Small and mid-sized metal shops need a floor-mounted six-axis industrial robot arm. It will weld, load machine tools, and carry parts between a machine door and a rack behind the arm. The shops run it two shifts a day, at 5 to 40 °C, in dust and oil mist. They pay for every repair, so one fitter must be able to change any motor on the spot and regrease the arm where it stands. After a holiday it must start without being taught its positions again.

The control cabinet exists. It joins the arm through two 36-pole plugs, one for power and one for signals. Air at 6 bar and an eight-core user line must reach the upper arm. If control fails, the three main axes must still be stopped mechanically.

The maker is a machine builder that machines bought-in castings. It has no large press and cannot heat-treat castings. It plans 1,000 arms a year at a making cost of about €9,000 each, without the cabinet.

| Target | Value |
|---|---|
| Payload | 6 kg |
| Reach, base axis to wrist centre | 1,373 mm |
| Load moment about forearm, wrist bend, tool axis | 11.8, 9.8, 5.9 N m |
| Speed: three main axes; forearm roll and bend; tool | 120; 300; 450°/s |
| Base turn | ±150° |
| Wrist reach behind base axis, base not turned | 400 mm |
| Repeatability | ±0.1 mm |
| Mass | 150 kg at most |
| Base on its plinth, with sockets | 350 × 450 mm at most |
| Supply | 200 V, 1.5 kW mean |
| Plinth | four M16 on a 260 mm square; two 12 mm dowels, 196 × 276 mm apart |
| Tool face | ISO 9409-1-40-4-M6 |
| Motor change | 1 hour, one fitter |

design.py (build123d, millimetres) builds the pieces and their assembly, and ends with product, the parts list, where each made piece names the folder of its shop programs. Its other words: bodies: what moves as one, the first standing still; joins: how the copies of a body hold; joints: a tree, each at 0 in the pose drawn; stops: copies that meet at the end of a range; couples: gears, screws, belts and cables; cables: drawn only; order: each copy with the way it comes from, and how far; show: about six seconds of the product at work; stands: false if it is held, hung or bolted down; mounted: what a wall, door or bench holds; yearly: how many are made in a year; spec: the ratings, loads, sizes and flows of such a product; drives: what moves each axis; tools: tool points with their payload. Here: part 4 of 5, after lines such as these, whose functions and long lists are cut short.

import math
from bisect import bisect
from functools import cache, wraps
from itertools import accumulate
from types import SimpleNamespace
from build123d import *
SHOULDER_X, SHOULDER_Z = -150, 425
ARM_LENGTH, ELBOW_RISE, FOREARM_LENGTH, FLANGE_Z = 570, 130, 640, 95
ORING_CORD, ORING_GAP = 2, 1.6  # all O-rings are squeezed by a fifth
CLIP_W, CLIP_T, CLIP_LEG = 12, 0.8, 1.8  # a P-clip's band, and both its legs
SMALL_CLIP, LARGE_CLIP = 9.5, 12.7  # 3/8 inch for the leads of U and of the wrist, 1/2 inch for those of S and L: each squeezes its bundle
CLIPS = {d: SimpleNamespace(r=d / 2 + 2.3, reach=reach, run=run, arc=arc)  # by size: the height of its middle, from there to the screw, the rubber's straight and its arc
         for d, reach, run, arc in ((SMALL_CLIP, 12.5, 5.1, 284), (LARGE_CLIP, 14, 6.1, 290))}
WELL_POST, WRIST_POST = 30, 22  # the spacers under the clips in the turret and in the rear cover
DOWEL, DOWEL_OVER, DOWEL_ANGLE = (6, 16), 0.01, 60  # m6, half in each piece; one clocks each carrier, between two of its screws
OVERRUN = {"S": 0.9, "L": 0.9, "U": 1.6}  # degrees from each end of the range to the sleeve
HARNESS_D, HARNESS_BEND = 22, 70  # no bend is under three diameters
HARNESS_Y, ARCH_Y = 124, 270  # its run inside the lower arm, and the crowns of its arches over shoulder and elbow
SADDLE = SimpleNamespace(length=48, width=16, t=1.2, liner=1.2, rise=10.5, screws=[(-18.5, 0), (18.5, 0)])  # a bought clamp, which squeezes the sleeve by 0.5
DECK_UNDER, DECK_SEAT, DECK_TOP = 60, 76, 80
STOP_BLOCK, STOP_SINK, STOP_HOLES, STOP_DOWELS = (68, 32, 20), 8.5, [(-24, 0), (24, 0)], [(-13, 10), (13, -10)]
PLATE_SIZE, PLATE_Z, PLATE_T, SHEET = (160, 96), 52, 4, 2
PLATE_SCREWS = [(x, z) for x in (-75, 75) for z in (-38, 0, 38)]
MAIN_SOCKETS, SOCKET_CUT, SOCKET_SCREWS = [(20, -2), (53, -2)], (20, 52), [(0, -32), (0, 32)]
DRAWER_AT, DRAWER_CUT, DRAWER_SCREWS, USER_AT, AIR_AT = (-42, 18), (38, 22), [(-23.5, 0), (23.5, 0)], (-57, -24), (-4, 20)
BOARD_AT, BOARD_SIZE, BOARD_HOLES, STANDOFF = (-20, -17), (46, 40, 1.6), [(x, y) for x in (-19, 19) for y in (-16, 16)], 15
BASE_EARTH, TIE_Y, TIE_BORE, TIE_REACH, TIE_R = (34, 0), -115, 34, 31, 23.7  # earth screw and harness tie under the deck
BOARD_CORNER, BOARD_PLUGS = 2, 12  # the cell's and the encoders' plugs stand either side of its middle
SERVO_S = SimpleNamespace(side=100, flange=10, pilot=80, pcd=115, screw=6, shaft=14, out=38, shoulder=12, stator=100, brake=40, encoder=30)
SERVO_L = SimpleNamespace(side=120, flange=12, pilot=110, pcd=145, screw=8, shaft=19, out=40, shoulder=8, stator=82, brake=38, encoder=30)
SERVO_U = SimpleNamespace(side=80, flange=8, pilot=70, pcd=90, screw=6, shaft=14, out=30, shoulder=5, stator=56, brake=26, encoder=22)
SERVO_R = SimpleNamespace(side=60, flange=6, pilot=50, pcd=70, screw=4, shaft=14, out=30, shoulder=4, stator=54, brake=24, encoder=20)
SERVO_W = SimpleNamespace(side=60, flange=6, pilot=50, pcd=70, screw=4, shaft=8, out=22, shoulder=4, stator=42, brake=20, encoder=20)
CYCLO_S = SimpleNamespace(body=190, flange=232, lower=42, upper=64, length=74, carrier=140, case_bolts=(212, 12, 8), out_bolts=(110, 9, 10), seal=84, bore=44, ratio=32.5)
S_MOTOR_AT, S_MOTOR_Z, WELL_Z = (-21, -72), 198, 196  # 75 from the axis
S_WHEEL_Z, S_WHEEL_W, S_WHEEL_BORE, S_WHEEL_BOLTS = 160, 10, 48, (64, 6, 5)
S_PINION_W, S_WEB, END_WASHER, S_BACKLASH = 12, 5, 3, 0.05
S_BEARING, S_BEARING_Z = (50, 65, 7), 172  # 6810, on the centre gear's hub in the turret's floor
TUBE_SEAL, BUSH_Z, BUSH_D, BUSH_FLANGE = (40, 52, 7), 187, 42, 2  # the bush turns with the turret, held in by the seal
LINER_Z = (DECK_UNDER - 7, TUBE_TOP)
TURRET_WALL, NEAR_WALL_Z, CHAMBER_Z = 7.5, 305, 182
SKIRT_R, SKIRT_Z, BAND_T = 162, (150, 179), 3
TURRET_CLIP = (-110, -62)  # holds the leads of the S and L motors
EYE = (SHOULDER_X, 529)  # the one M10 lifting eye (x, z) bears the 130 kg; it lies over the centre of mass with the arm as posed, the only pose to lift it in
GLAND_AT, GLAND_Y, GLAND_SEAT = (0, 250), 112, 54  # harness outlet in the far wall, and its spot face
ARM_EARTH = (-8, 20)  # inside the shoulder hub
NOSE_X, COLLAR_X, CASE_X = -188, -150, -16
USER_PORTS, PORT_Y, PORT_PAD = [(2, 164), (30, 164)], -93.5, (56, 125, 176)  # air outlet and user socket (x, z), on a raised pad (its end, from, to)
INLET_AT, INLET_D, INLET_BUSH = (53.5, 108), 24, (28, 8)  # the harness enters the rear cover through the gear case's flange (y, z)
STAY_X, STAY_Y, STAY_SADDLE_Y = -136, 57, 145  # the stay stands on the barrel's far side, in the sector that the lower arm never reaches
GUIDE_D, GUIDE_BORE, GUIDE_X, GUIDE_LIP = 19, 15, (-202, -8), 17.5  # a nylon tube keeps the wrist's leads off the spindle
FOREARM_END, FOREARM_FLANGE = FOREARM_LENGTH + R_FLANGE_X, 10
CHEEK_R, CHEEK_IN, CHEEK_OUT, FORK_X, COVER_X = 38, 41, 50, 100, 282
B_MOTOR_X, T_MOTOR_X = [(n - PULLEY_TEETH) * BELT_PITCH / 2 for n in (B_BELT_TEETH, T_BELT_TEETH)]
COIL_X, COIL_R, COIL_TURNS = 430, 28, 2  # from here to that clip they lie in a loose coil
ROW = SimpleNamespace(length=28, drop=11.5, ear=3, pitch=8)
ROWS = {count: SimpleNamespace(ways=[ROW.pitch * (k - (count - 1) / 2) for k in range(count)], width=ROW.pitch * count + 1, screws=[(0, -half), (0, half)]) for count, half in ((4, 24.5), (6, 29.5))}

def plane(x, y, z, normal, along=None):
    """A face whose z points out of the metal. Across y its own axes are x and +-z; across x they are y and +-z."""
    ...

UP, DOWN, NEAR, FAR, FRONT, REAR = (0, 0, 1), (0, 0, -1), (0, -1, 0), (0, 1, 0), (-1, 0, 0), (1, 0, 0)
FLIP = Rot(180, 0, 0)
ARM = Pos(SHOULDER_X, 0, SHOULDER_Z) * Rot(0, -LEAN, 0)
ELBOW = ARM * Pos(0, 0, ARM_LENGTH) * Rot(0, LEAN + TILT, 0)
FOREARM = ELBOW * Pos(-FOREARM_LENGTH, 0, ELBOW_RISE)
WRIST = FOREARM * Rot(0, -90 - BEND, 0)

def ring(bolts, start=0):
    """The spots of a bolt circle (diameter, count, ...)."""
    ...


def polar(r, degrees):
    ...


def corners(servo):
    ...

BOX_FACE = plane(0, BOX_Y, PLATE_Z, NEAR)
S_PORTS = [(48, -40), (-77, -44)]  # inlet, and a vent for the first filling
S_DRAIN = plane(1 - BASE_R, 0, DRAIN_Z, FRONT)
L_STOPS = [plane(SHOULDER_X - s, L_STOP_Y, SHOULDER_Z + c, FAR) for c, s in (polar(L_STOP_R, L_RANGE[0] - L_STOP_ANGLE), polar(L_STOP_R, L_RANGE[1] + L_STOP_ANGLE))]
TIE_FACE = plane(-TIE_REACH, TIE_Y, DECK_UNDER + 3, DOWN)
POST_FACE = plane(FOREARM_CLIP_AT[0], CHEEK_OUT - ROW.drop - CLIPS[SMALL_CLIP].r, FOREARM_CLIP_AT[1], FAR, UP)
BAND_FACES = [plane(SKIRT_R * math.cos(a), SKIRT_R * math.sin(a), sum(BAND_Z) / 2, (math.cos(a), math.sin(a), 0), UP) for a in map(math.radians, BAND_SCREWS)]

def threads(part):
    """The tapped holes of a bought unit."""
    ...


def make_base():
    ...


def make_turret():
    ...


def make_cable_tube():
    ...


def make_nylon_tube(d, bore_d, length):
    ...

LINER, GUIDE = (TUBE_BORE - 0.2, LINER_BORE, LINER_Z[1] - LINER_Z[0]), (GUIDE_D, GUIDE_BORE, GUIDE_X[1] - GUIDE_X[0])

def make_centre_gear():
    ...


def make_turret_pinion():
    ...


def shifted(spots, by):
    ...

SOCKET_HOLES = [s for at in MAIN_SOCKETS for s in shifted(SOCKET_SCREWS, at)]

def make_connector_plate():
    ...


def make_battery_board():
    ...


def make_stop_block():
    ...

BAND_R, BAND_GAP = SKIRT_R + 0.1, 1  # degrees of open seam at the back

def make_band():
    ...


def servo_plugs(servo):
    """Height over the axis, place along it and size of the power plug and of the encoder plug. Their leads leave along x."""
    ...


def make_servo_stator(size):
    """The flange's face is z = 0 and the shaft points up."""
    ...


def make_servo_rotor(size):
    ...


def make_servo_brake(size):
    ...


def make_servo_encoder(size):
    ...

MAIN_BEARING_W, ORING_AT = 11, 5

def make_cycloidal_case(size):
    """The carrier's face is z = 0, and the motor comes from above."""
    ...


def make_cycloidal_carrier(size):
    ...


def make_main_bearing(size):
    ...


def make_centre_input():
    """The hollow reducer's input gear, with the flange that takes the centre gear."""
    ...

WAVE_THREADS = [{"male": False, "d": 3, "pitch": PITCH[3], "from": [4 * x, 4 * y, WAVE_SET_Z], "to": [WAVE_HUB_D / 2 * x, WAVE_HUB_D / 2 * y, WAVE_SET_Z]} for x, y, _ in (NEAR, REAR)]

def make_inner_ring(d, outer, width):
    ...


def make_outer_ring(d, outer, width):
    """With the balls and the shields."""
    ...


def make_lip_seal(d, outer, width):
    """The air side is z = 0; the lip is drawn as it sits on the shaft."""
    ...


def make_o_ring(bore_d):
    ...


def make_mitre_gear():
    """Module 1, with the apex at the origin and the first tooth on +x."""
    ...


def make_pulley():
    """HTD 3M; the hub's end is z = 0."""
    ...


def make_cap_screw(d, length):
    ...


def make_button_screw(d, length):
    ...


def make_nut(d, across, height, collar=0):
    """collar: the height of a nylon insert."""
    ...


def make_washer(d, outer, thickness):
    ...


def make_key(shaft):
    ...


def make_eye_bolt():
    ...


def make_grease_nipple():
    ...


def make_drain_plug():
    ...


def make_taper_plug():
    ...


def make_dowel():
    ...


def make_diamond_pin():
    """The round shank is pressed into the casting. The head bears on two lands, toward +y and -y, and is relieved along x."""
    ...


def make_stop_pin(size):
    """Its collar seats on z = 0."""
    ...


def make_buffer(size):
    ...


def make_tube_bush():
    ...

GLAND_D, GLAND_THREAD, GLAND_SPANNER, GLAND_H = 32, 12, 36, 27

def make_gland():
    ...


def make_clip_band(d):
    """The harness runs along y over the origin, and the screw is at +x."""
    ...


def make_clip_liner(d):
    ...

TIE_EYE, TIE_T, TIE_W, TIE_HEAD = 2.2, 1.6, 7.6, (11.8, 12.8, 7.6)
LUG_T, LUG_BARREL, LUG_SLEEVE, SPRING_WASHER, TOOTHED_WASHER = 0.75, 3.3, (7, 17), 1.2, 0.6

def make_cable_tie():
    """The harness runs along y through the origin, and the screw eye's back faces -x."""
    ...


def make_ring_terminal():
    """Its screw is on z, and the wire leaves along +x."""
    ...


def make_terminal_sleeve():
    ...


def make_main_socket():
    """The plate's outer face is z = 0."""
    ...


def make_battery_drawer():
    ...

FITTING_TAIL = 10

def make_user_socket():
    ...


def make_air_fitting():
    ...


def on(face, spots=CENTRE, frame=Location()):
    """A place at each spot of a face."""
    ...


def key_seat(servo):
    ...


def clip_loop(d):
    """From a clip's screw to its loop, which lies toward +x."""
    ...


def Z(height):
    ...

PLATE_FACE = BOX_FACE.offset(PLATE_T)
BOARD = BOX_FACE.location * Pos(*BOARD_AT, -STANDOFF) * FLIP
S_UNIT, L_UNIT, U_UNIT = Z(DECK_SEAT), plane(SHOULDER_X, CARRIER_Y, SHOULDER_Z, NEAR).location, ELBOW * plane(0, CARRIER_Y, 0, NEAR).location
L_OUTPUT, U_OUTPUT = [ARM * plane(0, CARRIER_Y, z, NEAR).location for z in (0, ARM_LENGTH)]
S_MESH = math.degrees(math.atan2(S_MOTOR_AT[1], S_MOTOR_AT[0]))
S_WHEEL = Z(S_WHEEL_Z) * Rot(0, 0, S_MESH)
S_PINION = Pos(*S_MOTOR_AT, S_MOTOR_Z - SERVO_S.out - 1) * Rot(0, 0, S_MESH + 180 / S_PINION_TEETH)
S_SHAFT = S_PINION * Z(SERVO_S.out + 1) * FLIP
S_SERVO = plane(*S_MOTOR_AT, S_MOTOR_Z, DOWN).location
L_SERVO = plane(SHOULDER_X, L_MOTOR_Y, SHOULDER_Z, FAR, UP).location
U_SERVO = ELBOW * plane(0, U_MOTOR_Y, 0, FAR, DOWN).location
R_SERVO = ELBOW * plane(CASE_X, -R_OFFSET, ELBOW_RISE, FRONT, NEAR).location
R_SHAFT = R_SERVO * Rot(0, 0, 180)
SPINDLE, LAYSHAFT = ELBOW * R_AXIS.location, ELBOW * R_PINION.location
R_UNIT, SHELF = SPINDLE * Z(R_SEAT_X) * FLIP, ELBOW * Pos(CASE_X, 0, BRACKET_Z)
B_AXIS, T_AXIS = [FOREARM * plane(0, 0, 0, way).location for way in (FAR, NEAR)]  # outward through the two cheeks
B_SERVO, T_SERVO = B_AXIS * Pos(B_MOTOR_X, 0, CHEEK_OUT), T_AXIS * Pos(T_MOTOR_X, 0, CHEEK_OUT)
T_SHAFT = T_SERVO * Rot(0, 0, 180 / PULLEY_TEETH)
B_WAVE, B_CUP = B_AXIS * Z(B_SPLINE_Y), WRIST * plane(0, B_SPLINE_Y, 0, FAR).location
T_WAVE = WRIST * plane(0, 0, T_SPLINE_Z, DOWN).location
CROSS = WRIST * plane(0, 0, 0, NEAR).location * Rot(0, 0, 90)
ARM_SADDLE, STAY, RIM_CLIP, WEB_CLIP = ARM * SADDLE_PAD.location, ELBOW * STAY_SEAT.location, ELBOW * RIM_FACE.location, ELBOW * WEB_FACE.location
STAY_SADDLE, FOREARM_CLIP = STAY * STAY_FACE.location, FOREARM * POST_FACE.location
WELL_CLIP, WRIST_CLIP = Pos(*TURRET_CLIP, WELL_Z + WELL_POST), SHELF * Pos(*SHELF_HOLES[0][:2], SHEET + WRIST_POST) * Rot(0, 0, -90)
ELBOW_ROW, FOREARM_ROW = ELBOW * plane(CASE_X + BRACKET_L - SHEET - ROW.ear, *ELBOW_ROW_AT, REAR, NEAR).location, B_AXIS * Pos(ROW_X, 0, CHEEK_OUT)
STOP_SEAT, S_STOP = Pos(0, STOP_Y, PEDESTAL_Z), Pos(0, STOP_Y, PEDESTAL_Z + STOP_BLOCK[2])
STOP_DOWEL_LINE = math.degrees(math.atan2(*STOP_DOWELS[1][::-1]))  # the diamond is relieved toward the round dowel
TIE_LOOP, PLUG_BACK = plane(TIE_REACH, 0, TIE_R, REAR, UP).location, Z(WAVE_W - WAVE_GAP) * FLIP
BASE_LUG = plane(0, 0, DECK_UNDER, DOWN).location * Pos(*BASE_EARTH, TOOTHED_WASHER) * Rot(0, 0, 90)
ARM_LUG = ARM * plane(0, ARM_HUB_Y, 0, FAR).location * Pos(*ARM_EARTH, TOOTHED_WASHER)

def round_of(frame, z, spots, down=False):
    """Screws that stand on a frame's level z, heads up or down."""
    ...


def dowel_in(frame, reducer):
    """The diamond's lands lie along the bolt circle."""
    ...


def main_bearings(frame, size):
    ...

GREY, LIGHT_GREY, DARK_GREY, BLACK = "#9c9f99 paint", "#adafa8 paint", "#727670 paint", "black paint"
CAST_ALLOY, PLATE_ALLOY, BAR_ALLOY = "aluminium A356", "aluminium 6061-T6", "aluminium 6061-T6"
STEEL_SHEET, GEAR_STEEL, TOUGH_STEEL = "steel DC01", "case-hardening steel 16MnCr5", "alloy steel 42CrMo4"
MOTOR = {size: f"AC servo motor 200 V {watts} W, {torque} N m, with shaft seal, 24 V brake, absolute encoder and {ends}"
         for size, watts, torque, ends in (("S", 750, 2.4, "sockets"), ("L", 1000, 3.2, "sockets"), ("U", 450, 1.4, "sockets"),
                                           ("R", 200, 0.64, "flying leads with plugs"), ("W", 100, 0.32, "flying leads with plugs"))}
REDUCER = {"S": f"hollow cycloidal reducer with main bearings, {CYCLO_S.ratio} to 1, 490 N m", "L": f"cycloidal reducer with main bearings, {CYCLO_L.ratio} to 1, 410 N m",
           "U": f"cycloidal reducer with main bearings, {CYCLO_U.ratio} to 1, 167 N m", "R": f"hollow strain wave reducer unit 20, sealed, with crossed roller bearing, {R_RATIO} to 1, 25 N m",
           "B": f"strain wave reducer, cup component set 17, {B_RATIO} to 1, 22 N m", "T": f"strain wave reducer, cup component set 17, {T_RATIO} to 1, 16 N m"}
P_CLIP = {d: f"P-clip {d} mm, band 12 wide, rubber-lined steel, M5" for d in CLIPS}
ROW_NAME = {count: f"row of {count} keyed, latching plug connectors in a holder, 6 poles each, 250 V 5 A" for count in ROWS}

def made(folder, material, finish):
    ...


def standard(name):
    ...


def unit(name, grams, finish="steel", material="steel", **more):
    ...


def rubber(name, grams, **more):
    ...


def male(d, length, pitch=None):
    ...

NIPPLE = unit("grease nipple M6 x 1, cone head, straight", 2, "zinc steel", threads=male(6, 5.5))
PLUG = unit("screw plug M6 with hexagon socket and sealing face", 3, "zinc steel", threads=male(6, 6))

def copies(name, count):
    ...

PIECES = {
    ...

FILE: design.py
    "R reducer nipple": NIPPLE,
    "R reducer plug": PLUG,
    "Flexspline washer": made("flexspline_washer", "steel C45", "steel"),
    "R grease nipple": NIPPLE,
    "R drain plug": PLUG,
    "Roll spindle": made("roll_spindle", TOUGH_STEEL, "steel"),
    "Spindle inner ring": standard("BEARING 6805"),
    "Spindle outer ring": standard("BEARING 6805"),
    "Spindle circlip": unit("shaft circlip DIN 471 25 x 1.2, groove 23.9 x 1.3", 2, "blackened steel", "spring steel", flexible=True),
    "Roll outer screw": standard("ISO4762 M3x16"),
    "Roll seal": rubber("rotary shaft seal 25 x 40 x 7, type A, nbr", 10),
    "Roll flange": made("roll_flange", "steel C45", GREY),
    "Roll inner screw": standard("ISO4762 M4x20"),
    "Spindle screw": standard("ISO4026 M3x4"),
    "Guide tube": made("guide_tube", "PA6", "white plastic"),
    "Forearm": made("forearm", CAST_ALLOY, GREY),
    "Forearm screw": standard("ISO4762 M5x16"),
    "Forearm connector": unit(ROW_NAME[4], 14, "black plastic", "PA6"),
    "Forearm connector screw": standard("ISO4762 M4x10"),
    "Forearm clip": unit(P_CLIP[SMALL_CLIP], 5.1, "zinc steel", flexible=True),
    "Forearm clip liner": rubber(P_CLIP[SMALL_CLIP], 1.2, flexible=True),
    "Forearm clip screw": standard("ISO7380 M5x10"),
    "Cover gasket": made("cover_gasket", "rubber NBR", "black rubber"),
    "Gasket washer": standard("ISO7089 M4"),
    "Side cover": made("side_cover", CAST_ALLOY, LIGHT_GREY),
    "Side cover screw": standard("ISO4762 M4x25"),
    "Motor plate": made("motor_plate", "mild steel S235", "blackened steel"),
    "B motor stator": unit(MOTOR["W"], 400, BLACK, "aluminium"),
    "B motor rotor": unit(MOTOR["W"], 150),
    "B motor brake": unit(MOTOR["W"], 170, BLACK, "aluminium"),
    "B motor encoder": unit(MOTOR["W"], 80, BLACK, "aluminium"),
    "B motor screw": standard("ISO4762 M4x10"),
    "B plate screw": standard("ISO4762 M4x12"),
    "B motor pulley": unit("timing pulley HTD 3M, 24 teeth, for a 6 belt, bore 8", 12, "aluminium", "aluminium", threads=threads(make_pulley())),
    "B motor pulley screw": standard("ISO4026 M3x4"),
    "B belt": rubber("timing belt HTD 369-3M-6, 123 teeth", 5, flexible=True),
    "T motor stator": unit(MOTOR["W"], 400, BLACK, "aluminium"),
    "T motor rotor": unit(MOTOR["W"], 150),
    "T motor brake": unit(MOTOR["W"], 170, BLACK, "aluminium"),
    "T motor encoder": unit(MOTOR["W"], 80, BLACK, "aluminium"),
    "T motor screw": standard("ISO4762 M4x10"),
    "T plate screw": standard("ISO4762 M4x12"),
    "T motor pulley": unit("timing pulley HTD 3M, 24 teeth, for a 6 belt, bore 8", 12, "aluminium", "aluminium", threads=threads(make_pulley())),
    "T motor pulley screw": standard("ISO4026 M3x4"),
    "T belt": rubber("timing belt HTD 531-3M-6, 177 teeth", 8, flexible=True),
    "Bend hub": made("bend_hub", "steel C45", "steel"),
    "B circular spline": unit(REDUCER["B"], 75),
    "B flexspline": unit(REDUCER["B"], 30),
    "B wave generator": unit(REDUCER["B"], 45, threads=WAVE_THREADS),
    "B generator screw": standard("ISO4026 M3x4"),
    "B boss screw": standard("ISO4762 M5x16"),
    "Bend cap": made("bend_cap", PLATE_ALLOY, "aluminium"),
    "B spline screw": standard("ISO4762 M3x16"),
    "Bend cap screw": standard("ISO4762 M4x16"),
    "B grease nipple": NIPPLE,
    "B drain plug": PLUG,
    "T grease nipple": NIPPLE,
    "T relief valve": unit("grease relief valve M6 x 1, opens at 0.1 to 0.3 bar", 4, "zinc steel", threads=male(6, 6)),
    "Bend shaft": made("bend_shaft", "steel C45", "steel"),
    "Bend pulley": unit("timing pulley HTD 3M, 24 teeth, for a 6 belt, bore 8", 12, "aluminium", "aluminium", threads=threads(make_pulley())),
    "Bend pulley screw": standard("ISO4026 M3x4"),
    "Bend shaft tip inner ring": standard("BEARING 685"),
    "Bend shaft tip outer ring": standard("BEARING 685"),
    "Bend cap inner ring": standard("BEARING 688"),
    "Bend cap outer ring": standard("BEARING 688"),
    "Bend shaft seal": rubber("rotary shaft seal 8 x 14 x 4, type A, nbr", 1),
    "Hub shim": made("hub_shim", STEEL_SHEET, "steel"),
    "Twist hub": made("twist_hub", "steel C45", "steel"),
    "Twist hub screw": standard("ISO4762 M4x14"),
    "Cross shaft": made("cross_shaft", "steel C45", "steel"),
    "Cross mitre gear": unit("mitre gear, module 1, 18 teeth, bore 6, hardened", 11, threads=threads(make_mitre_gear())),
    "Cross mitre gear screw": standard("ISO4026 M3x4"),
    "Cross pulley": unit("timing pulley HTD 3M, 24 teeth, for a 6 belt, bore 8", 12, "aluminium", "aluminium", threads=threads(make_pulley())),
    "Cross pulley screw": standard("ISO4026 M3x4"),
    "Cross shaft inner ring": standard("BEARING 6900"),
    "Cross shaft outer ring": standard("BEARING 6900"),
    "Cross shaft circlip": unit("shaft circlip DIN 471 10 x 1, groove 9.6 x 1.1", 0.3, "blackened steel", "spring steel", flexible=True),
    "Cross shaft seal": rubber("rotary shaft seal 10 x 24 x 7, type A, nbr", 4),
    "Wrist body": made("wrist_body", CAST_ALLOY, GREY),
    "Bend side inner ring": unit("ball bearing 6810, 50 x 65 x 7", 16),
    "Bend side outer ring": unit("ball bearing 6810, 50 x 65 x 7", 36),
    "Twist side inner ring": unit("ball bearing 6806, 30 x 42 x 7", 7),
    "Twist side outer ring": unit("ball bearing 6806, 30 x 42 x 7", 17),
    "Bend side seal": rubber("rotary shaft seal 60 x 68 x 4, slim series, nbr", 5),
    "Twist side seal": rubber("rotary shaft seal 35 x 42 x 4, slim series, nbr", 3),
    "Twist shaft": made("twist_shaft", "steel C45", "steel"),
    "Twist mitre gear": unit("mitre gear, module 1, 18 teeth, bore 6, hardened", 11, threads=threads(make_mitre_gear())),
    "Twist mitre gear screw": standard("ISO4026 M3x4"),
    "Twist shaft inner ring": standard("BEARING 6900"),
    "Twist shaft outer ring": standard("BEARING 6900"),
    "Twist shaft circlip": unit("shaft circlip DIN 471 10 x 1, groove 9.6 x 1.1", 0.3, "blackened steel", "spring steel", flexible=True),
    "Wrist circlip": unit("bore circlip DIN 472 22 x 1, groove 23 x 1.1", 1, "blackened steel", "spring steel", flexible=True),
    "Wrist housing": made("wrist_housing", BAR_ALLOY, GREY),
    "T circular spline": unit(REDUCER["T"], 75),
    "T flexspline": unit(REDUCER["T"], 30),
    "T wave generator": unit(REDUCER["T"], 45, threads=WAVE_THREADS),
    "T generator screw": standard("ISO4026 M3x4"),
    "T boss screw": standard("ISO4762 M5x16"),
    "T spline screw": standard("ISO4762 M3x12"),
    "Flange bearing outer ring": unit("crossed roller bearing 40 x 65 x 10, split outer ring, 10.6 kN", 93),
    "Flange bearing inner ring": unit("crossed roller bearing 40 x 65 x 10, split outer ring, 10.6 kN", 67),
    "Seal cap": made("seal_cap", BAR_ALLOY, GREY),
    "Flange seal": rubber("rotary shaft seal 50 x 62 x 5, slim series, nbr", 10),
    "Seal cap screw": standard("ISO4762 M3x12"),
    "Wrist housing screw": standard("ISO4762 M3x50"),
    "Clamp plate": made("clamp_plate", STEEL_SHEET, "steel"),
    "Tool flange": made("tool_flange", "steel C45", "steel"),
}

BODIES = {
    "base": ["Base-1", "Cable tube-1", "Tube liner-1", "Connector plate-1", *copies("Plate screw", 6), "Power socket-1", "Encoder socket-1", *copies("Socket screw", 4), "Battery drawer-1",
        *copies("Drawer screw", 2), "Base user socket-1", "Base air fitting-1", *copies("Fitting nut", 2), "Battery board-1", *copies("Board spacer", 4), *copies("Board screw", 4),
        "Base toothed washer-1", "Base earth terminal-1", "Base earth sleeve-1", "Base earth washer-1", "Base earth screw-1", "Harness tie-1", "Tie screw-1", "Stop block-1",
        *copies("Stop screw", 2), "Stop dowel-1", "Stop diamond pin-1", "Stop pin-1", "Buffer-1", "S drain plug-1", "S dowel-1", "S reducer carrier-1", "S face O-ring-1", *copies("S carrier screw", 9)],
    "turret": ["Turret-1", "Band-1", *copies("Band screw", 6), "S reducer case-1", *copies("S main bearing", 2), "S reducer lip seal-1", "S O-ring-1", *copies("S case screw", 12),
        "Tube seal-1", "S motor stator-1", "S motor brake-1", "S motor encoder-1", *copies("S motor screw", 4), "S grease nipple-1", "S vent plug-1", "Eye bolt-1", "Gland-1",
        "Centre gear outer ring-1", "Tube bush-1", "Turret clip spacer-1", "Turret clip-1", "Turret clip liner-1", "Turret clip screw-1", *copies("L stop pin", 2), *copies("L buffer", 2),
        "L reducer case-1", *copies("L main bearing", 2), "L reducer lip seal-1", "L O-ring-1", *copies("L case screw", 16), "L motor stator-1", "L motor brake-1", "L motor encoder-1",
        *copies("L motor screw", 4), "L grease nipple-1"],
    "S input": ["S reducer input-1", "Centre gear-1", *copies("Centre gear screw", 6), "Centre gear inner ring-1"],
    "S rotor": ["S motor rotor-1", "Turret pinion-1", "S key-1", "Pinion washer-1", "Pinion screw-1"],
    "lower arm": ["L reducer carrier-1", "L face O-ring-1", *copies("L carrier washer", 9), *copies("L carrier screw", 9), "Lower arm-1", "Shoulder cap-1", "Elbow cap-1",
        *copies("Shoulder cap screw", 6), *copies("Elbow cap screw", 6), *copies("Cap grommet", 2), "Arm cover-1", *copies("Arm cover screw", 6), "Cover plug-1", "Cover washer-1",
        "Cover middle screw-1", "Arm saddle-1", "Arm saddle liner-1", *copies("Arm saddle screw", 2), "Arm toothed washer-1", "Arm earth terminal-1", "Arm earth sleeve-1", "Arm earth washer-1",
        "Arm earth screw-1", "Hose point screw-1", "U reducer carrier-1", "U face O-ring-1", *copies("U carrier washer", 9), *copies("U carrier screw", 9),
        "L dowel-1", "U dowel-1", "L drain plug-1", "U drain plug-1"],
    "L rotor": ["L motor rotor-1", "L input gear-1", "L key-1", "L input screw-1"],
    "elbow": ["Elbow housing-1", "U reducer case-1", *copies("U main bearing", 2), "U reducer lip seal-1", "U O-ring-1", *copies("U case screw", 16), "U motor stator-1", "U motor brake-1",
        "U motor encoder-1", *copies("U motor screw", 4), "U grease nipple-1", "U stop pin-1", "U buffer-1", *copies("Elbow clip", 2), *copies("Elbow clip liner", 2), *copies("Elbow clip screw", 2),
        "Harness stay-1", *copies("Stay screw", 2), "Stay saddle-1", "Stay saddle liner-1", *copies("Stay saddle screw", 2), *copies("Stay saddle nut", 2), *copies("Top pad screw", 3),
        "Rear cover-1", *copies("Rear cover screw", 4), "Arm air fitting-1", "Arm user socket-1", "Inlet bush-1", "R motor stator-1", "R motor brake-1", "R motor encoder-1",
        *copies("R motor screw", 4), "R reducer housing-1", "R reducer nipple-1", "R reducer plug-1", "R grease nipple-1", "R drain plug-1", "Spindle outer ring-1", *copies("Roll outer screw", 12),
        "Roll seal-1", "Harness bracket-1", *copies("Bracket screw", 2), "Wrist clip spacer-1", "Wrist clip-1", "Wrist clip liner-1", "Wrist clip screw-1", "Wrist clip nut-1",
        "Elbow connector-1", *copies("Elbow connector screw", 2), *copies("Elbow connector nut", 2)],
    "U rotor": ["U motor rotor-1", "U input gear-1", "U key-1", "U input screw-1"],
    "forearm": ["R reducer output-1", "Roll flange-1", *copies("Roll inner screw", 8), "Guide tube-1", "Forearm connector-1", *copies("Forearm connector screw", 2), "B grease nipple-1",
        "Forearm clip-1", "Forearm clip liner-1", "Forearm clip screw-1", "Bend shaft seal-1", "Cross shaft seal-1",
        "Forearm-1", *copies("Forearm screw", 8), *copies("Cover gasket", 2), *copies("Gasket washer", 12), *copies("Side cover", 2), *copies("Side cover screw", 12),
        *copies("Motor plate", 2), "B motor stator-1", "B motor brake-1", "B motor encoder-1", *copies("B motor screw", 4), *copies("B plate screw", 4), "B belt-1", "T motor stator-1",
        "T motor brake-1", "T motor encoder-1", *copies("T motor screw", 4), *copies("T plate screw", 4), "T belt-1", "Bend hub-1", "B circular spline-1", "Bend cap-1",
        *copies("B spline screw", 12), *copies("Bend cap screw", 4), "Bend cap outer ring-1", "Hub shim-1", "Twist hub-1", *copies("Twist hub screw", 4),
        *copies("Cross shaft outer ring", 2), "Bend side inner ring-1", "Twist side inner ring-1"],
    "R input": ["R reducer input-1", "Roll spindle-1", *copies("Spindle screw", 2), "Spindle inner ring-1", "Spindle circlip-1"],
    "R rotor": ["R motor rotor-1", "Roll pinion-1", "R key-1", "Roll pinion washer-1", "Roll pinion screw-1"],
    "wrist": ["B flexspline-1", "Flexspline washer-1", "Flexspline washer-2", *copies("B boss screw", 6), "Bend shaft tip outer ring-1", "Wrist body-1", "Bend side outer ring-1",
        "Twist side outer ring-1", "Bend side seal-1", "Twist side seal-1", *copies("Twist shaft outer ring", 2), "Wrist circlip-1", "Wrist housing-1", "T circular spline-1",
        *copies("T spline screw", 12), "Flange bearing outer ring-1", "Seal cap-1", "Flange seal-1", *copies("Seal cap screw", 4), *copies("Wrist housing screw", 4),
        "B drain plug-1", "T grease nipple-1", "T relief valve-1"],
    "B input": ["B wave generator-1", *copies("B generator screw", 2), "Bend shaft-1", "Bend pulley-1", "Bend pulley screw-1", "Bend shaft tip inner ring-1", "Bend cap inner ring-1"],
    "B rotor": ["B motor rotor-1", "B motor pulley-1", "B motor pulley screw-1"],
    "flange": ["T flexspline-1", "Flexspline washer-3", "Flexspline washer-4", *copies("T boss screw", 6), "Flange bearing inner ring-1", "Clamp plate-1", "Tool flange-1"],
    "T input": ["Twist shaft-1", "Twist mitre gear-1", "Twist mitre gear screw-1", *copies("Twist shaft inner ring", 2), "Twist shaft circlip-1", "T wave generator-1",
        *copies("T generator screw", 2)],
    "T cross": ["Cross shaft-1", "Cross mitre gear-1", "Cross mitre gear screw-1", "Cross pulley-1", "Cross pulley screw-1", *copies("Cross shaft inner ring", 2), "Cross shaft circlip-1"],
    "T rotor": ["T motor rotor-1", "T motor pulley-1", "T motor pulley screw-1"],
}


def every(*names):
    """All copies of these pieces; a copy's own name, or a group's, stands for itself."""
    return [c for name in names for c in [c for body_ in BODIES.values() for c in body_ if c.rsplit("-", 1)[0] == name] or [name]]


def spot(frame, x=0, y=0, z=0):
    return (frame * Pos(x, y, z)).position


def way_of(frame, way=UP):
    return [round(v, 6) for v in spot(frame, *way) - spot(frame)]


# ---- Harness

def course(corners, radius):
    """Stations (body, point, direction) along straights from corner to corner, joined by arcs. A corner is (body, point), or (body, point, radius)."""
    ways = [(b[1] - a[1]).normalized() for a, b in zip(corners, corners[1:])]
    out = [(*corners[0][:2], ways[0])]
    for (link, corner, *own), before, after in zip(corners[1:], ways, ways[1:]):
        r, half = own[0] if own else radius, math.radians(before.get_angle(after)) / 2
        arc = [(corner - before * r * math.tan(half), before), (corner + (after - before).normalized() * r * (1 / math.cos(half) - 1), (before + after).normalized()),
               (corner + after * r * math.tan(half), after)] if half > 0.01 else [(corner, before)]
        out += [(link, *station) for station in (arc if half > 0.5 else arc[::2]) if (station[0] - out[-1][1]).length > 1]
    return out + [(*corners[-1][:2], ways[-1])] * ((corners[-1][1] - out[-1][1]).length > 1)


def strand(stations, side, offset):
    """One lead of a bundle, at (u, v) from its centre line; u starts along side."""
    out, side, last = [], Vector(side), stations[0][2]
    for link, p, way in stations:
        if way.cross(last).length > 1e-6:
            side = side.rotate(Axis((0, 0, 0), last.cross(way)), last.get_angle(way))
        out.append((link, p + side * offset[0] + way.cross(side) * offset[1], way))
        last = way
    return out


def path(link, frame, *points):
    return [(link, spot(frame, *p[:3]), *p[3:]) for p in points]


def station(link, frame, p, way):
    return (link, spot(frame, *p), Vector(way_of(frame, way)).normalized())


def plug_of(link, frame, servo, which, side):
    """Where a lead enters a motor's power (0) or encoder (1) plug, from its +x or -x side."""
    height, z, size = servo_plugs(servo)[which]
    return station(link, frame, (side * 1.5 * size, height, z), (-side, 0, 0))


# The harness is made on the bench with all its plugs, and drawn in from the base: first the leads of S and L, then the sleeve, with the U plugs ahead of it.
# It is held under the deck, in the turret's well and gland, by a saddle in the lower arm and one on the stay, in the rear cover and in the forearm.
# It passes each joint on its axis, and only twists: 690 of sleeve share the 245 degrees of L, 620 the 270 of U, and 620 of coiled lead the 360 of R,
# so that none turns more than 300 degrees a metre either way. The saddles are tightened with L and U in the middle of their ranges.
WORLD = Location()
TIE_Z = DECK_UNDER + 3 - TIE_R
CLIMB = path("base", WORLD, (0, TIE_Y - 7, TIE_Z), (0, -92, TIE_Z, 60), (0, -55, 17, 40), (0, 0, 17, 36), (0, 0, DECK_TOP))  # loose leads, without the sleeve
TO_GLAND = CLIMB + path("turret", WORLD, (0, 0, GLAND_AT[1], 50))
SHOULDER_ARCH = path("turret", WORLD, (GLAND_AT[0], GLAND_Y - GLAND_THREAD, GLAND_AT[1]), (GLAND_AT[0], ARCH_Y, GLAND_AT[1]), (SHOULDER_X, ARCH_Y, SHOULDER_Z))
TO_STAY = SHOULDER_ARCH + path("lower arm", ARM, (0, HARNESS_Y, 0), (0, HARNESS_Y, ARM_LENGTH)) + path("elbow", ELBOW, (0, ARCH_Y, 0), (STAY_X, ARCH_Y, INLET_AT[1]))
INLET_X, INLET_SLOPE = CASE_X - 20, 15  # from the stay it slants in between the barrel and the lower arm
TO_INLET = path("elbow", ELBOW, (STAY_X, INLET_AT[0] + (INLET_X - STAY_X) * math.tan(math.radians(INLET_SLOPE)), INLET_AT[1]), (INLET_X, *INLET_AT), (CASE_X, *INLET_AT))
SHORT, MIDDLE, LONG, WHOLE, SLEEVE = [course(corners, HARNESS_BEND) for corners in (
    CLIMB + path("turret", WORLD, (0, 0, BUSH_Z + 12)), TO_GLAND + SHOULDER_ARCH + path("lower arm", ARM, (0, HARNESS_Y + HARNESS_BEND, 0)),
    TO_GLAND + TO_STAY + path("elbow", ELBOW, (STAY_X, STAY_SADDLE_Y - SADDLE.width / 2 - 3, INLET_AT[1])), TO_GLAND + TO_STAY + TO_INLET, TO_STAY + TO_INLET)]
U_BRANCH = course(path("elbow", WEB_CLIP, (CLIPS[SMALL_CLIP].reach, 92, 40), *((CLIPS[SMALL_CLIP].reach, v, CLIPS[SMALL_CLIP].r) for v in (92, -86)))
                  + path("elbow", RIM_CLIP, *((CLIPS[SMALL_CLIP].reach, v, CLIPS[SMALL_CLIP].r) for v in (-32, 10))), 24)
WELL_X, WELL_LEVEL, BOARD_TOP = TURRET_CLIP[0] + CLIPS[LARGE_CLIP].reach, WELL_Z + WELL_POST + CLIPS[LARGE_CLIP].r, -PLATE_T - STANDOFF - BOARD_SIZE[2]
LEAD_R, BUNDLE = 14, 2.3  # the wrist leads' bends, and their places round the roll axis
POLES, EARTH, LEAD_FINISH = [("red", -2, -1), ("black", 2, 1)], "#9bb52e plastic", "#3c3f3e rubber"


def wire(d, stations, finish):
    return {"d": d, "finish": finish, "through": [[link, [round(v, 2) for v in p], [round(v, 4) for v in way]] for link, p, way in stations]}


def lead(d, source, trunk, offset, *rest, finish=LEAD_FINISH):
    return wire(d, [*source, *strand(trunk, REAR, offset), *rest], finish)


def pin(socket, column, row):
    """The back of a main socket: 0 carries power and brakes, 1 the encoders."""
    return [station("base", PLATE_FACE.location, (MAIN_SOCKETS[socket][0] + 4.5 * column, MAIN_SOCKETS[socket][1] + 9 * row, -16), DOWN)]


def turret_lead(socket, row, angle, offset, frame, servo):
    """Up the tube beside the bundle, through the clip in the well, and up to a motor's plug."""
    (x, y), (u, v), (_, end, way) = polar(12.4, angle), offset, plug_of("turret", frame, servo, socket, -1)
    level, rise = WELL_LEVEL + v, -104 - 14 * (servo is SERVO_S)
    turn = [(WELL_X + u, rise, end.Z - 18), tuple(end - way * 24)] if servo is SERVO_S else [(WELL_X + u, rise, NEAR_WALL_Z - 5), tuple(end - way * 30)]
    rest = course(path("turret", WORLD, (x, y, level - 25), (x, y, level), (WELL_X + u, y, level), (WELL_X + u, rise, level), *turn, tuple(end)), 21)
    return lead(4 if socket else 7, pin(socket, -1, row), SHORT, (x, y), *rest, finish="black rubber")


def elbow_motor_lead(socket, d, offset, in_clips):
    """It leaves the sleeve under the stay, and runs down the web and under the disc."""
    branch = strand(U_BRANCH, way_of(WEB_CLIP, REAR), in_clips)
    return lead(d, pin(socket, -1, 0), LONG, offset, *branch, plug_of("elbow", U_SERVO, SERVO_U, socket, 1), finish="black rubber")


def to_rear_port(k):
    """With slack enough to slide the cover off."""
    x, z = USER_PORTS[k]
    return [station("elbow", ELBOW, (x + 8 + 6 * k, 34 + 4 * k, z - 44), (0, -1, 1)), station("elbow", ELBOW, (x, -8, z), NEAR), station("elbow", ELBOW, (x, PORT_Y + FITTING_TAIL, z), NEAR)]


def row_end(link, k, end, way):
    """A lead at the end (-1 or 1) of a connector, running along (1) or against (-1) the row's x."""
    frame, size = (ELBOW_ROW, ROWS[6]) if link == "elbow" else (FOREARM_ROW, ROWS[4])
    return station(link, frame, (end * ROW.length / 2, size.ways[k], -ROW.drop), (way, 0, 0))


def to_elbow_row(k):
    """Along the cover's far wall, and round into a connector."""
    end, way = -ROW.length / 2, ROWS[6].ways[k]
    return course(path("elbow", ELBOW_ROW, (end - LEAD_R, way, -ROW.drop - LEAD_R), (end - LEAD_R, way, -ROW.drop), (end, way, -ROW.drop)), LEAD_R)


def roll_motor_lead(k):
    return wire(4 if k else 4.5, [row_end("elbow", k, 1, 1), plug_of("elbow", R_SERVO, SERVO_R, k, -1)], LEAD_FINISH)


def coil(side, over):
    """A wrist lead's turns in the forearm's tube: out from the roll axis, and on to the clip."""
    ease, sway = lambda t: math.sin(math.pi / 2 * min(max(t, 0), 1)) ** 2, lambda t: math.sin(math.tau * t) / math.tau
    (x, y, z), steps = POST_FACE.from_local_coords((CLIPS[SMALL_CLIP].reach, CLIP_W / 2 + 1, CLIPS[SMALL_CLIP].r)), 12 * COIL_TURNS
    outward = lambda t: Vector(FAR).rotate(Axis.X, 360 * COIL_TURNS * (t - sway(t)))
    middle = lambda t: Vector(COIL_X + (x - COIL_X) * (t + 0.4 * sway(t)), 0, z * ease(t)) + outward(t) * (COIL_R * ease(t / 0.3) + (y - COIL_R) * ease(6 * t - 5))
    heading = lambda curve, t: (curve(t + 0.001) - curve(t - 0.001)).normalized()
    own = lambda t: middle(t) + outward(t) * side + outward(t).cross(heading(middle, t)).normalized() * over
    return [*(station("forearm", FOREARM, own(k / steps), heading(own, k / steps)) for k in range(steps + 1)), station("forearm", FOREARM, (x - CLIP_W - 2, y + side, z + over), FRONT)]


def twisting_lead(k):
    """From the elbow's connectors to the clip, along the roll axis, and through the coil to the forearm's."""
    start, way = row_end("elbow", k + 2, 1, 1), ROWS[4].ways[k]
    (x, _, z), side, over = (ELBOW.inverse() * Pos(start[1])).position, math.copysign(BUNDLE, ROW.pitch - abs(way)), math.copysign(BUNDLE, -way)
    bend = course([start[:2], *path("elbow", ELBOW, (x, side, z), (x - 18, side, ELBOW_RISE + over), (GUIDE_X[1], side, ELBOW_RISE + over))], LEAD_R)
    return wire(4.5 if k in (0, 3) else 4, [*bend, *coil(side, over), row_end("forearm", k, 1, -1)], LEAD_FINISH)


def flying_lead(k, frame, which, side):
    """From the forearm's connectors to a motor, through the gap between the two."""
    start, (_, end, way) = row_end("forearm", k, -1, -1), plug_of("forearm", frame, SERVO_W, which, side)
    gap = spot(FOREARM, (B_MOTOR_X + T_MOTOR_X) / 2 + 6 * which - 2)
    turns = [p + start[2] * (gap - p).dot(start[2]) for p in (start[1], end)]
    return wire(4 if which else 4.5, course([("forearm", p) for p in (start[1], *turns, end)], LEAD_R), LEAD_FINISH)


def to_lug(link, frame):
    return station(link, frame, (LUG_SLEEVE[1], 0, LUG_BARREL / 2), FRONT)


def cell_lead(colour, *points):
    return wire(1.4, [station("base", PLATE_FACE.location, p[:3], p[3]) for p in points], f"{colour} plastic")


# Supply, all from the cabinet through the two main sockets; it holds the breaker and the fuses, and its two-channel stop circuit cuts the drives and lets the brakes fall in.
#   200 V three-phase from six servo drives: S 4.4 A (13 A peak), L 5.7 A (15 A), U 2.8 A (8.5 A), R 1.6 A (4.8 A), B and T 0.9 A (2.8 A) each; one power lead a motor, with its earth core.
#   Earth: turret, elbow and forearm through their motors' earth cores; base and lower arm each by a wire of 1.5 mm2 to a screw of its own.
#   24 V, 2.5 A for the six brakes, switched by the cabinet's brake relays: two more cores of each power lead.
#   5 V, 1 A for the six encoders, with their serial lines: one screened lead a motor, to its drive's encoder input.
#   3.6 V, 0.1 mA from the cell in the drawer, through the battery board to the encoder socket, where the six encoder leads take it up: keeps the turn counts.
#   The user's eight-core line (24 V, 2 A) and 6 bar air run from the connector plate to the rear cover.
CABLES = [
    turret_lead(0, -2, 225, (3.5, 0), S_SERVO, SERVO_S), turret_lead(1, -2, 270, (0, -4.4), S_SERVO, SERVO_S),
    turret_lead(0, -1, 187, (-3.5, 0), L_SERVO, SERVO_L), turret_lead(1, -1, 152, (0, 4.4), L_SERVO, SERVO_L),
    elbow_motor_lead(0, 6, polar(3, 45), (-2, 0)), elbow_motor_lead(1, 4, polar(8.4, 45), (3, 0)),
    *(lead(4 if socket else 4.5, pin(socket, 1, row), WHOLE, polar(8.4, angle), *to_elbow_row(k))
      for k, (socket, row, angle) in enumerate([(0, 0, 270), (1, 0, 225), (0, -1, 315), (1, -1, 0), (1, -2, 135), (0, -2, 90)])),  # R, T and B
    *map(roll_motor_lead, range(2)), *map(twisting_lead, range(4)),
    flying_lead(0, T_SERVO, 0, -1), flying_lead(1, T_SERVO, 1, -1), flying_lead(2, B_SERVO, 1, 1), flying_lead(3, B_SERVO, 0, 1),
    lead(6, [station("base", PLATE_FACE.location, (*AIR_AT, -FITTING_TAIL), DOWN), station("base", WORLD, (AIR_AT[0], -166, 57), (0, 1, -0.6))], WHOLE, polar(3, 225), *to_rear_port(0)),
    lead(5, [station("base", PLATE_FACE.location, (*USER_AT, -FITTING_TAIL), DOWN)], WHOLE, polar(8.4, 180), *to_rear_port(1)),
    wire(HARNESS_D, SLEEVE, LEAD_FINISH),
    wire(2.8, [*pin(0, 1, 1), station("base", WORLD, (BASE_EARTH[0] - 6, -46, 43), FAR), to_lug("base", BASE_LUG)], EARTH),
    lead(2.8, pin(0, -1, 1), MIDDLE, polar(3.8, 135), station("lower arm", ARM, (25, 116, -ARM_EARTH[1] + 4), (0.1, -1, -0.4)), to_lug("lower arm", ARM_LUG), finish=EARTH),
    *(cell_lead(colour, (DRAWER_AT[0] + 10 + u, DRAWER_AT[1] - DRAWER_CUT[1] / 2, -42, NEAR), (BOARD_AT[0] - BOARD_PLUGS, BOARD_AT[1] + v, BOARD_TOP, UP)) for colour, u, v in POLES),
    *(cell_lead(colour, (BOARD_AT[0] + BOARD_PLUGS, BOARD_AT[1] + v, BOARD_TOP, DOWN), (22, 4 + 2 * v, -48, (1, 0.3, 0)), (MAIN_SOCKETS[1][0], 18 + u, -16, UP)) for colour, u, v in POLES),
]


# ---- Order of assembly

def put(*names, way=UP, frame=WORLD, travel=60, **more):
    return {"put": every(*names), "from": way_of(frame, way), "travel": travel, **more}


def first(*names):
    return {"put": every(*names)}


def group(name, *steps):
    return {"group": name, "steps": list(steps)}


def set_screws_in(name, frame, travel):
    return [put(f"{name}-{k}", way=way, frame=frame, travel=travel) for k, way in ((1, REAR), (2, FAR))]


def motor(axis):
    return [f"{axis} motor {part}" for part in ("stator", "rotor", "brake", "encoder")]


def reducer(axis):
    return [f"{axis} reducer case", f"{axis} reducer carrier", f"{axis} main bearing", f"{axis} reducer lip seal"]


def bearing(name, k=1):
    return [f"{name} inner ring-{k}", f"{name} outer ring-{k}"]


def main_drive(axis, frame, servo):
    """A reducer from the far side, and its motor with the input gear from the near one."""
    return [group(f"{axis} reducer", first(*reducer(axis)), put(f"{axis} O-ring", frame=frame)), put(f"@{axis} reducer", way=DOWN, frame=frame, travel=120), put(f"{axis} case screw", way=DOWN, frame=frame),
            group(f"{axis} drive", first(*motor(axis)), put(f"{axis} key", way=REAR, frame=servo, travel=20), put(f"{axis} input gear", frame=servo), put(f"{axis} input screw", frame=servo)),
            put(f"@{axis} drive", frame=frame, travel=200), put(f"{axis} motor screw", f"{axis} grease nipple", frame=frame, travel=170)]


def belt_drive(axis, plate, frame, shaft):
    return [group(f"{axis} drive", first(*motor(axis)), put(f"Motor plate-{plate}", frame=frame), put(f"{axis} motor screw", way=DOWN, frame=frame, travel=100), put(f"{axis} motor pulley", frame=frame),
                  put(f"{axis} motor pulley screw", way=REAR, frame=shaft, travel=15)),
            put(f"@{axis} drive", frame=frame, travel=120), put(f"{axis} plate screw", frame=frame),
            {"put": every(f"{axis} belt"), "in_place": "wound"}]  # an endless belt, laid over both pulleys with the motor slid forward


def earth_point(name, way):
    return [put(f"{name} toothed washer", way=way), put(f"{name} earth terminal", f"{name} earth sleeve", way=way), put(f"{name} earth washer", way=way), put(f"{name} earth screw", way=way)]


def flexspline(axis, washer, frame):
    return [put(f"{axis} flexspline", frame=frame), put(f"Flexspline washer-{washer}", frame=frame), put(f"{axis} boss screw", frame=frame)]


# Set screws and all screws on turning parts go in with locking compound. The flanges of the S, L, U and R motors and the metal joints round the grease of the roll drive
# and the wrist are laid in liquid gasket. Neither is a piece here
# Each diamond pin is pressed in by a keyed punch, which sets its lands square to the line from the pilot or the round dowel.
# The seals of the bend and cross shafts go on over a fitting sleeve, which covers the flats.
ORDER = [
    first("Base"), put("Cable tube", way=DOWN, travel=210), put("Tube liner", travel=150), put("S face O-ring", "S dowel", travel=140), put("S drain plug", way=FRONT),
    *earth_point("Base", DOWN), put("Harness tie", way=DOWN), put("Tie screw", way=DOWN),
    group("turret", first("Turret"), put("Tube bush", way=DOWN), put("Tube seal", way=DOWN), put(*bearing("Centre gear"), way=DOWN), put("S grease nipple", "S vent plug", travel=350),
          group("S reducer", first(*reducer("S"), "S reducer input"), put("S O-ring"), put("Centre gear"), put("Centre gear screw")),
          put("@S reducer", way=DOWN, travel=130), put("S case screw", way=DOWN), put("Band", way=DOWN, travel=130), *(put(f"Band screw-{k + 1}", frame=face.location, travel=25) for k, face in enumerate(BAND_FACES))),
    put("@turret", travel=150), put("S carrier screw", way=DOWN, travel=90),
    put("Stop dowel", "Stop diamond pin"), put("Stop block"), put("Stop screw"), put("Stop pin", "Buffer"),
    put("Gland", way=FAR), put("Eye bolt"), put("L stop pin", "L buffer", way=FAR),
    put("Turret clip spacer", travel=130), put("Turret clip", "Turret clip liner", travel=100), put("Turret clip screw", travel=130),
    *main_drive("L", L_UNIT, L_SERVO),
    group("S drive", first(*motor("S")), put("S key", way=REAR, frame=S_SHAFT, travel=20), put("Turret pinion", way=DOWN), put("Pinion washer", way=DOWN), put("Pinion screw", way=DOWN)),
    put("@S drive", travel=400), put("S motor screw", travel=170),
    group("lower arm", first("Lower arm"), put("L face O-ring", "U face O-ring", "L dowel", "U dowel", way=NEAR), put("L drain plug", "U drain plug", way=FAR), *earth_point("Arm", FAR)),
    put("@lower arm", way=FAR), put("L carrier washer", way=FAR, travel=100), put("L carrier screw", way=FAR, travel=100), put("Hose point screw", way=REAR, frame=ARM),
    group("elbow", first("Elbow housing"), *main_drive("U", U_UNIT, U_SERVO),
          group("roll unit", first("R reducer housing", "R reducer output", "R reducer input"), put("Roll spindle", frame=SPINDLE), *set_screws_in("Spindle screw", SPINDLE, 25)),
          put("@roll unit", way=DOWN, frame=SPINDLE, travel=180), put("Roll outer screw", way=DOWN, frame=SPINDLE),
          put(*bearing("Spindle"), frame=SPINDLE), put("Spindle circlip", frame=SPINDLE), put("Roll seal", frame=SPINDLE),
          group("roll flange", first("Roll flange"), put("Guide tube", frame=SPINDLE)),
          put("@roll flange", way=DOWN, frame=SPINDLE, travel=215), put("Roll inner screw", way=DOWN, frame=SPINDLE),
          group("R drive", first(*motor("R")), put("R key", way=REAR, frame=R_SHAFT, travel=20),
                put("Roll pinion", frame=R_SERVO), put("Roll pinion washer", frame=R_SERVO), put("Roll pinion screw", frame=R_SERVO)),
          put("@R drive", frame=LAYSHAFT), put("R motor screw", frame=LAYSHAFT, travel=110),
          group("bracket", first("Harness bracket"), put("Wrist clip screw", way=DOWN, frame=SHELF), put("Wrist clip spacer", frame=SHELF),
                put("Wrist clip", "Wrist clip liner", frame=SHELF), put("Wrist clip nut", frame=SHELF),
                put("Elbow connector", frame=SHELF), put("Elbow connector screw", way=REAR, frame=SHELF), put("Elbow connector nut", way=FRONT, frame=SHELF, travel=22)),
          put("@bracket", way=REAR, frame=SHELF, travel=120), put("Bracket screw", way=REAR, frame=SHELF, travel=120),
          put("R grease nipple", "R reducer plug", way=NEAR), put("R drain plug", "R reducer nipple", way=FAR), put("U stop pin", "U buffer", way=FAR),
          put("Top pad screw", frame=ELBOW), put("Harness stay", way=FAR), put("Stay screw", way=FAR, travel=120)),
    put("@elbow", way=NEAR), put("U carrier washer", way=FAR, travel=100), put("U carrier screw", way=FAR, travel=100),

    put("Forearm", way=DOWN, frame=SPINDLE), put("Forearm screw", way=DOWN, frame=SPINDLE, travel=FOREARM_END + CHEEK_R + 10),
    group("wrist", first("Wrist body"), put(*bearing("Bend side"), way=FAR), put("Bend side seal", way=FAR), put(*bearing("Bend shaft tip"), way=FAR), put(*bearing("Twist side"), way=NEAR), put("Twist side seal", way=NEAR),
          group("twist shaft", first("Twist shaft"), *(put(*bearing("Twist shaft", k), way=DOWN, frame=WRIST) for k in (2, 1)), put("Twist shaft circlip", way=DOWN, frame=WRIST),
                put("Twist mitre gear", way=DOWN, frame=WRIST), put("Twist mitre gear screw", way=REAR, frame=WRIST, travel=15)),
          put("@twist shaft", frame=WRIST), put("Wrist circlip", frame=WRIST), put("T wave generator", frame=WRIST), *set_screws_in("T generator screw", T_WAVE, 40),
          group("nose", first("Tool flange"), put(*bearing("Flange bearing"), frame=T_WAVE), put("Clamp plate", frame=T_WAVE), put("Flexspline washer-4", frame=T_WAVE), *flexspline("T", 3, T_WAVE),
                put("Wrist housing", frame=T_WAVE), put("T circular spline", frame=T_WAVE), put("T spline screw", frame=T_WAVE),
                put("Seal cap", frame=WRIST), put("Flange seal", frame=WRIST), put("Seal cap screw", frame=WRIST)),
          put("@nose", frame=WRIST), put("Wrist housing screw", frame=WRIST), put("T grease nipple", "B drain plug", way=DOWN, frame=WRIST), put("T relief valve", way=REAR, frame=WRIST)),
    put("@wrist", way=FRONT, frame=FOREARM, travel=100), put("Bend hub", way=FAR),
    group("twist hub", first("Twist hub"), put("Hub shim", way=FAR), put(*bearing("Cross shaft", 1), way=FAR), put(*bearing("Cross shaft", 2), way=NEAR), put("Cross shaft", way=FAR, travel=70), put("Cross shaft circlip", way=NEAR),
          put("Cross shaft seal", way=NEAR), put("Cross mitre gear", way=FAR), put("Cross mitre gear screw", way=REAR, frame=CROSS, travel=15)),
    put("@twist hub", way=NEAR), put("Twist hub screw", way=NEAR), put("Cross pulley", way=NEAR), put("Cross pulley screw", way=REAR, frame=CROSS, travel=15),
    put("Flexspline washer-2", way=FAR), *flexspline("B", 1, B_CUP), put("B circular spline", way=FAR),
    group("bend shaft", first("Bend shaft"), put("B wave generator", way=NEAR), *set_screws_in("B generator screw", B_WAVE, 25)), put("@bend shaft", way=FAR),
    group("bend cap", first("Bend cap"), put("Bend shaft seal", way=NEAR), put(*bearing("Bend cap"), way=NEAR)),
    put("@bend cap", way=FAR), put("B spline screw", "Bend cap screw", "B grease nipple", way=FAR),
    put("Bend pulley", way=FAR), put("Bend pulley screw", way=REAR, frame=B_AXIS, travel=15),
    *belt_drive("B", 1, B_SERVO, B_SERVO), *belt_drive("T", 2, T_SERVO, T_SHAFT),
    put("Forearm clip", "Forearm clip liner", way=FAR), put("Forearm clip screw", way=FAR), put("Forearm connector", way=FAR), put("Forearm connector screw", way=FAR),
    *(step for k, way in ((1, FAR), (2, NEAR)) for step in (put(f"Cover gasket-{k}", way=way), put(*every("Gasket washer")[6 * k - 6:6 * k], way=way),
                                                             put(f"Side cover-{k}", way=way), put(*every("Side cover screw")[6 * k - 6:6 * k], way=way))),
    put("Arm saddle", "Arm saddle liner", way=NEAR, travel=90), put("Arm saddle screw", way=NEAR, travel=90),
    put("Stay saddle", "Stay saddle liner", frame=STAY_SADDLE), put("Stay saddle screw", frame=STAY_SADDLE), put("Stay saddle nut", way=DOWN, frame=STAY_SADDLE), put("Inlet bush", way=REAR, frame=ELBOW),
    *(step for k, frame in ((1, RIM_CLIP), (2, WEB_CLIP)) for step in (put(f"Elbow clip-{k}", f"Elbow clip liner-{k}", frame=frame, travel=25), put(f"Elbow clip screw-{k}", frame=frame))),
    group("rear cover", first("Rear cover"), put("Arm air fitting", "Arm user socket", way=NEAR)),
    put("@rear cover", way=REAR, frame=ELBOW, travel=120), put("Rear cover screw", way=REAR, frame=ELBOW, travel=120),
    group("arm cover", first("Arm cover"), put("Cover plug", way=NEAR)),
    put("@arm cover", way=NEAR, travel=46), put("Cover washer", way=NEAR), put("Arm cover screw", "Cover middle screw", way=NEAR, travel=15),
    put("Shoulder cap", "Elbow cap", way=FAR), put("Shoulder cap screw", "Elbow cap screw", "Cap grommet", way=FAR),
    group("connector plate", first("Connector plate"), put("Power socket", "Encoder socket", "Battery drawer", "Base user socket", "Base air fitting", way=NEAR), put("Socket screw", "Drawer screw", way=NEAR),
          put("Fitting nut", "Board spacer", way=FAR), put("Battery board", way=FAR), put("Board screw", way=FAR)),
    put("@connector plate", way=NEAR), put("Plate screw", way=NEAR),
]


BONDED = [("Cable tube", "Base"), ("Flange bearing inner ring", "Tool flange"), ("Tube liner", "Cable tube"), ("Guide tube", "Roll flange")]  # steel with retaining compound, nylon with epoxy
# A lip seal is drawn as it sits; its rubber jacket is 0.2 larger when free
PRESSED = [("Tube seal", "Turret"), ("Centre gear outer ring", "Turret"), ("Roll seal", "Elbow housing"), ("Bend side outer ring", "Wrist body"), ("Twist side outer ring", "Wrist body"),
           ("Bend side seal", "Wrist body"), ("Twist side seal", "Wrist body"), ("Flange seal", "Seal cap"), ("Bend shaft seal", "Bend cap"), ("Cross shaft seal", "Twist hub")]
DOWELLED = [("S dowel-1", "Base-1"), ("Stop dowel-1", "Base-1"), ("Stop diamond pin-1", "Base-1"), ("L dowel-1", "Lower arm-1"), ("U dowel-1", "Lower arm-1")]  # m6 in H7


def hinge(name, link, moves, frame, span=None):
    return {"name": name, "type": "hinge", "on": link, "moves": moves, "at": list(spot(frame)), "axis": way_of(frame), **({"range": list(span)} if span else {})}


def stops(joint, span, pose, link, *buffers):
    return [{"joint": joint, "at": round(end - pose + way * OVERRUN[joint], 1), "between": [link, buffer]} for end, way, buffer in zip(span, (-1, 1), buffers)]


def geared(follows, drive, ratio, between, **more):
    return {"follows": follows, "drive": drive, **({"ratio": ratio} if ratio else {}), "between": every(*between), **more}


def drive(joint, rated, peak, speed, **more):
    return {"joint": joint, "by": every(*motor(joint)[:2]), "rated": rated, "peak": peak, "speed": speed, "brake": True, **more}


if __name__ == "__main__":
    assembly = Compound(children=[
        Location() * make_base(),  # Base-1
        Location() * make_cable_tube(),  # Cable tube-1
        Z(LINER_Z[0]) * make_nylon_tube(*LINER),  # Tube liner-1
        BOX_FACE.location * make_connector_plate(),  # Connector plate-1
        *[place * make_button_screw(4, 10) for place in on(PLATE_FACE, PLATE_SCREWS)],  # Plate screw
        PLATE_FACE.location * Pos(*MAIN_SOCKETS[0]) * make_main_socket(),  # Power socket-1
        PLATE_FACE.location * Pos(*MAIN_SOCKETS[1]) * make_main_socket(),  # Encoder socket-1
        *[place * make_cap_screw(3, 8) for place in on(PLATE_FACE.offset(4), SOCKET_HOLES)],  # Socket screw
        PLATE_FACE.location * Pos(*DRAWER_AT) * make_battery_drawer(),  # Battery drawer-1
        *[place * make_cap_screw(3, 8) for place in on(PLATE_FACE.offset(4), shifted(DRAWER_SCREWS, DRAWER_AT))],  # Drawer screw
        PLATE_FACE.location * Pos(*USER_AT) * make_user_socket(),  # Base user socket-1
        PLATE_FACE.location * Pos(*AIR_AT) * make_air_fitting(),  # Base air fitting-1
        *[place * make_nut(12, 18, 6) for place in on(BOX_FACE.offset(-6), [USER_AT, AIR_AT])],  # Fitting nut
        BOARD * make_battery_board(),  # Battery board-1
        *[place * make_washer(3.2, 6, STANDOFF) for place in round_of(BOARD, -STANDOFF, BOARD_HOLES)],  # Board spacer
        *[place * make_cap_screw(3, 20) for place in round_of(BOARD, BOARD_SIZE[2], BOARD_HOLES)],  # Board screw
        BASE_LUG * Z(-TOOTHED_WASHER) * make_washer(5.3, 10, TOOTHED_WASHER),  # Base toothed washer-1
        BASE_LUG * make_ring_terminal(),  # Base earth terminal-1
        BASE_LUG * make_terminal_sleeve(),  # Base earth sleeve-1
        BASE_LUG * Z(LUG_T) * make_washer(5.1, 9.2, SPRING_WASHER),  # Base earth washer-1
        BASE_LUG * Z(LUG_T + SPRING_WASHER) * make_cap_screw(5, 10),  # Base earth screw-1
        TIE_FACE.location * TIE_LOOP * make_cable_tie(),  # Harness tie-1
        TIE_FACE.location * Z(TIE_EYE) * make_cap_screw(6, 12),  # Tie screw-1
        STOP_SEAT * make_stop_block(),  # Stop block-1
        *[place * make_cap_screw(8, 25) for place in round_of(S_STOP, -STOP_SINK, STOP_HOLES)],  # Stop screw
        STOP_SEAT * Pos(*STOP_DOWELS[0], -DOWEL[1] / 2) * make_dowel(),  # Stop dowel-1
        STOP_SEAT * Pos(*STOP_DOWELS[1], -DOWEL[1] / 2) * Rot(0, 0, STOP_DOWEL_LINE) * make_diamond_pin(),  # Stop diamond pin-1
        S_STOP * make_stop_pin("long"),  # Stop pin-1
        S_STOP * make_buffer("long"),  # Buffer-1
        S_DRAIN.location * make_taper_plug(),  # S drain plug-1
        dowel_in(S_UNIT, CYCLO_S) * make_diamond_pin(),  # S dowel-1

        Location() * make_turret(),  # Turret-1
        Location() * make_band(),  # Band-1
        *[place * make_button_screw(4, 12) for place in [face.offset(BAND_R + BAND_T - SKIRT_R).location for face in BAND_FACES]],  # Band screw
        S_UNIT * make_cycloidal_case("S"),  # S reducer case-1
        S_UNIT * make_cycloidal_carrier("S"),  # S reducer carrier-1
        *[place * make_main_bearing("S") for place in main_bearings(S_UNIT, "S")],  # S main bearing
        S_UNIT * Z(6) * make_lip_seal(CYCLO_S.carrier, CYCLO_S.body - 14, 7),  # S reducer lip seal-1
        S_UNIT * Z(CYCLO_S.upper + ORING_AT) * make_o_ring(CYCLO_S.body - 2 * ORING_GAP),  # S O-ring-1
        S_UNIT * Z(-ORING_GAP / 2) * make_o_ring(CYCLO_S.seal),  # S face O-ring-1
        *[place * make_cap_screw(8, 35) for place in round_of(S_UNIT, CYCLO_S.lower, ring(CYCLO_S.case_bolts, 15), True)],  # S case screw
        *[place * make_cap_screw(10, 30) for place in round_of(S_UNIT, DECK_UNDER - DECK_SEAT, ring(CYCLO_S.out_bolts), True)],  # S carrier screw
        S_UNIT * Rot(0, 0, S_MESH) * make_centre_input(),  # S reducer input-1
        S_WHEEL * make_centre_gear(),  # Centre gear-1
        *[place * make_cap_screw(5, 12) for place in round_of(S_WHEEL, S_WEB, ring(S_WHEEL_BOLTS))],  # Centre gear screw
        Z(S_BEARING_Z) * make_inner_ring(*S_BEARING),  # Centre gear inner ring-1
        Z(S_BEARING_Z) * make_outer_ring(*S_BEARING),  # Centre gear outer ring-1
        Z(BUSH_Z) * FLIP * make_lip_seal(*TUBE_SEAL),  # Tube seal-1
        Z(BUSH_Z) * make_tube_bush(),  # Tube bush-1
        S_SERVO * make_servo_stator("S"),  # S motor stator-1
        S_SHAFT * make_servo_rotor("S"),  # S motor rotor-1
        S_SERVO * make_servo_brake("S"),  # S motor brake-1
        S_SERVO * make_servo_encoder("S"),  # S motor encoder-1
        *[place * make_cap_screw(6, 18) for place in round_of(S_SERVO, -SERVO_S.flange, corners(SERVO_S), True)],  # S motor screw
        S_PINION * make_turret_pinion(),  # Turret pinion-1
        S_SHAFT * key_seat(SERVO_S) * make_key(SERVO_S.shaft),  # S key-1
        S_PINION * FLIP * make_washer(5.3, 20, END_WASHER),  # Pinion washer-1
        S_PINION * FLIP * Z(END_WASHER) * make_cap_screw(5, 16),  # Pinion screw-1
        Pos(*S_PORTS[0], WELL_Z) * make_grease_nipple(),  # S grease nipple-1
        Pos(*S_PORTS[1], WELL_Z) * make_drain_plug(),  # S vent plug-1
        Pos(EYE[0], 0, EYE[1]) * make_eye_bolt(),  # Eye bolt-1
        plane(GLAND_AT[0], GLAND_Y, GLAND_AT[1], FAR).location * make_gland(),  # Gland-1
        WELL_CLIP * Z(-WELL_POST) * make_washer(5.3, 10, WELL_POST),  # Turret clip spacer-1
        WELL_CLIP * clip_loop(LARGE_CLIP) * make_clip_band(LARGE_CLIP),  # Turret clip-1
        WELL_CLIP * clip_loop(LARGE_CLIP) * make_clip_liner(LARGE_CLIP),  # Turret clip liner-1
        WELL_CLIP * Z(CLIP_LEG) * make_button_screw(5, 40),  # Turret clip screw-1
        *[stop.location * make_stop_pin("short") for stop in L_STOPS],  # L stop pin
        *[stop.location * make_buffer("short") for stop in L_STOPS],  # L buffer

        L_UNIT * make_cycloidal_case("L"),  # L reducer case-1
        L_OUTPUT * make_cycloidal_carrier("L"),  # L reducer carrier-1
        *[place * make_main_bearing("L") for place in main_bearings(L_UNIT, "L")],  # L main bearing
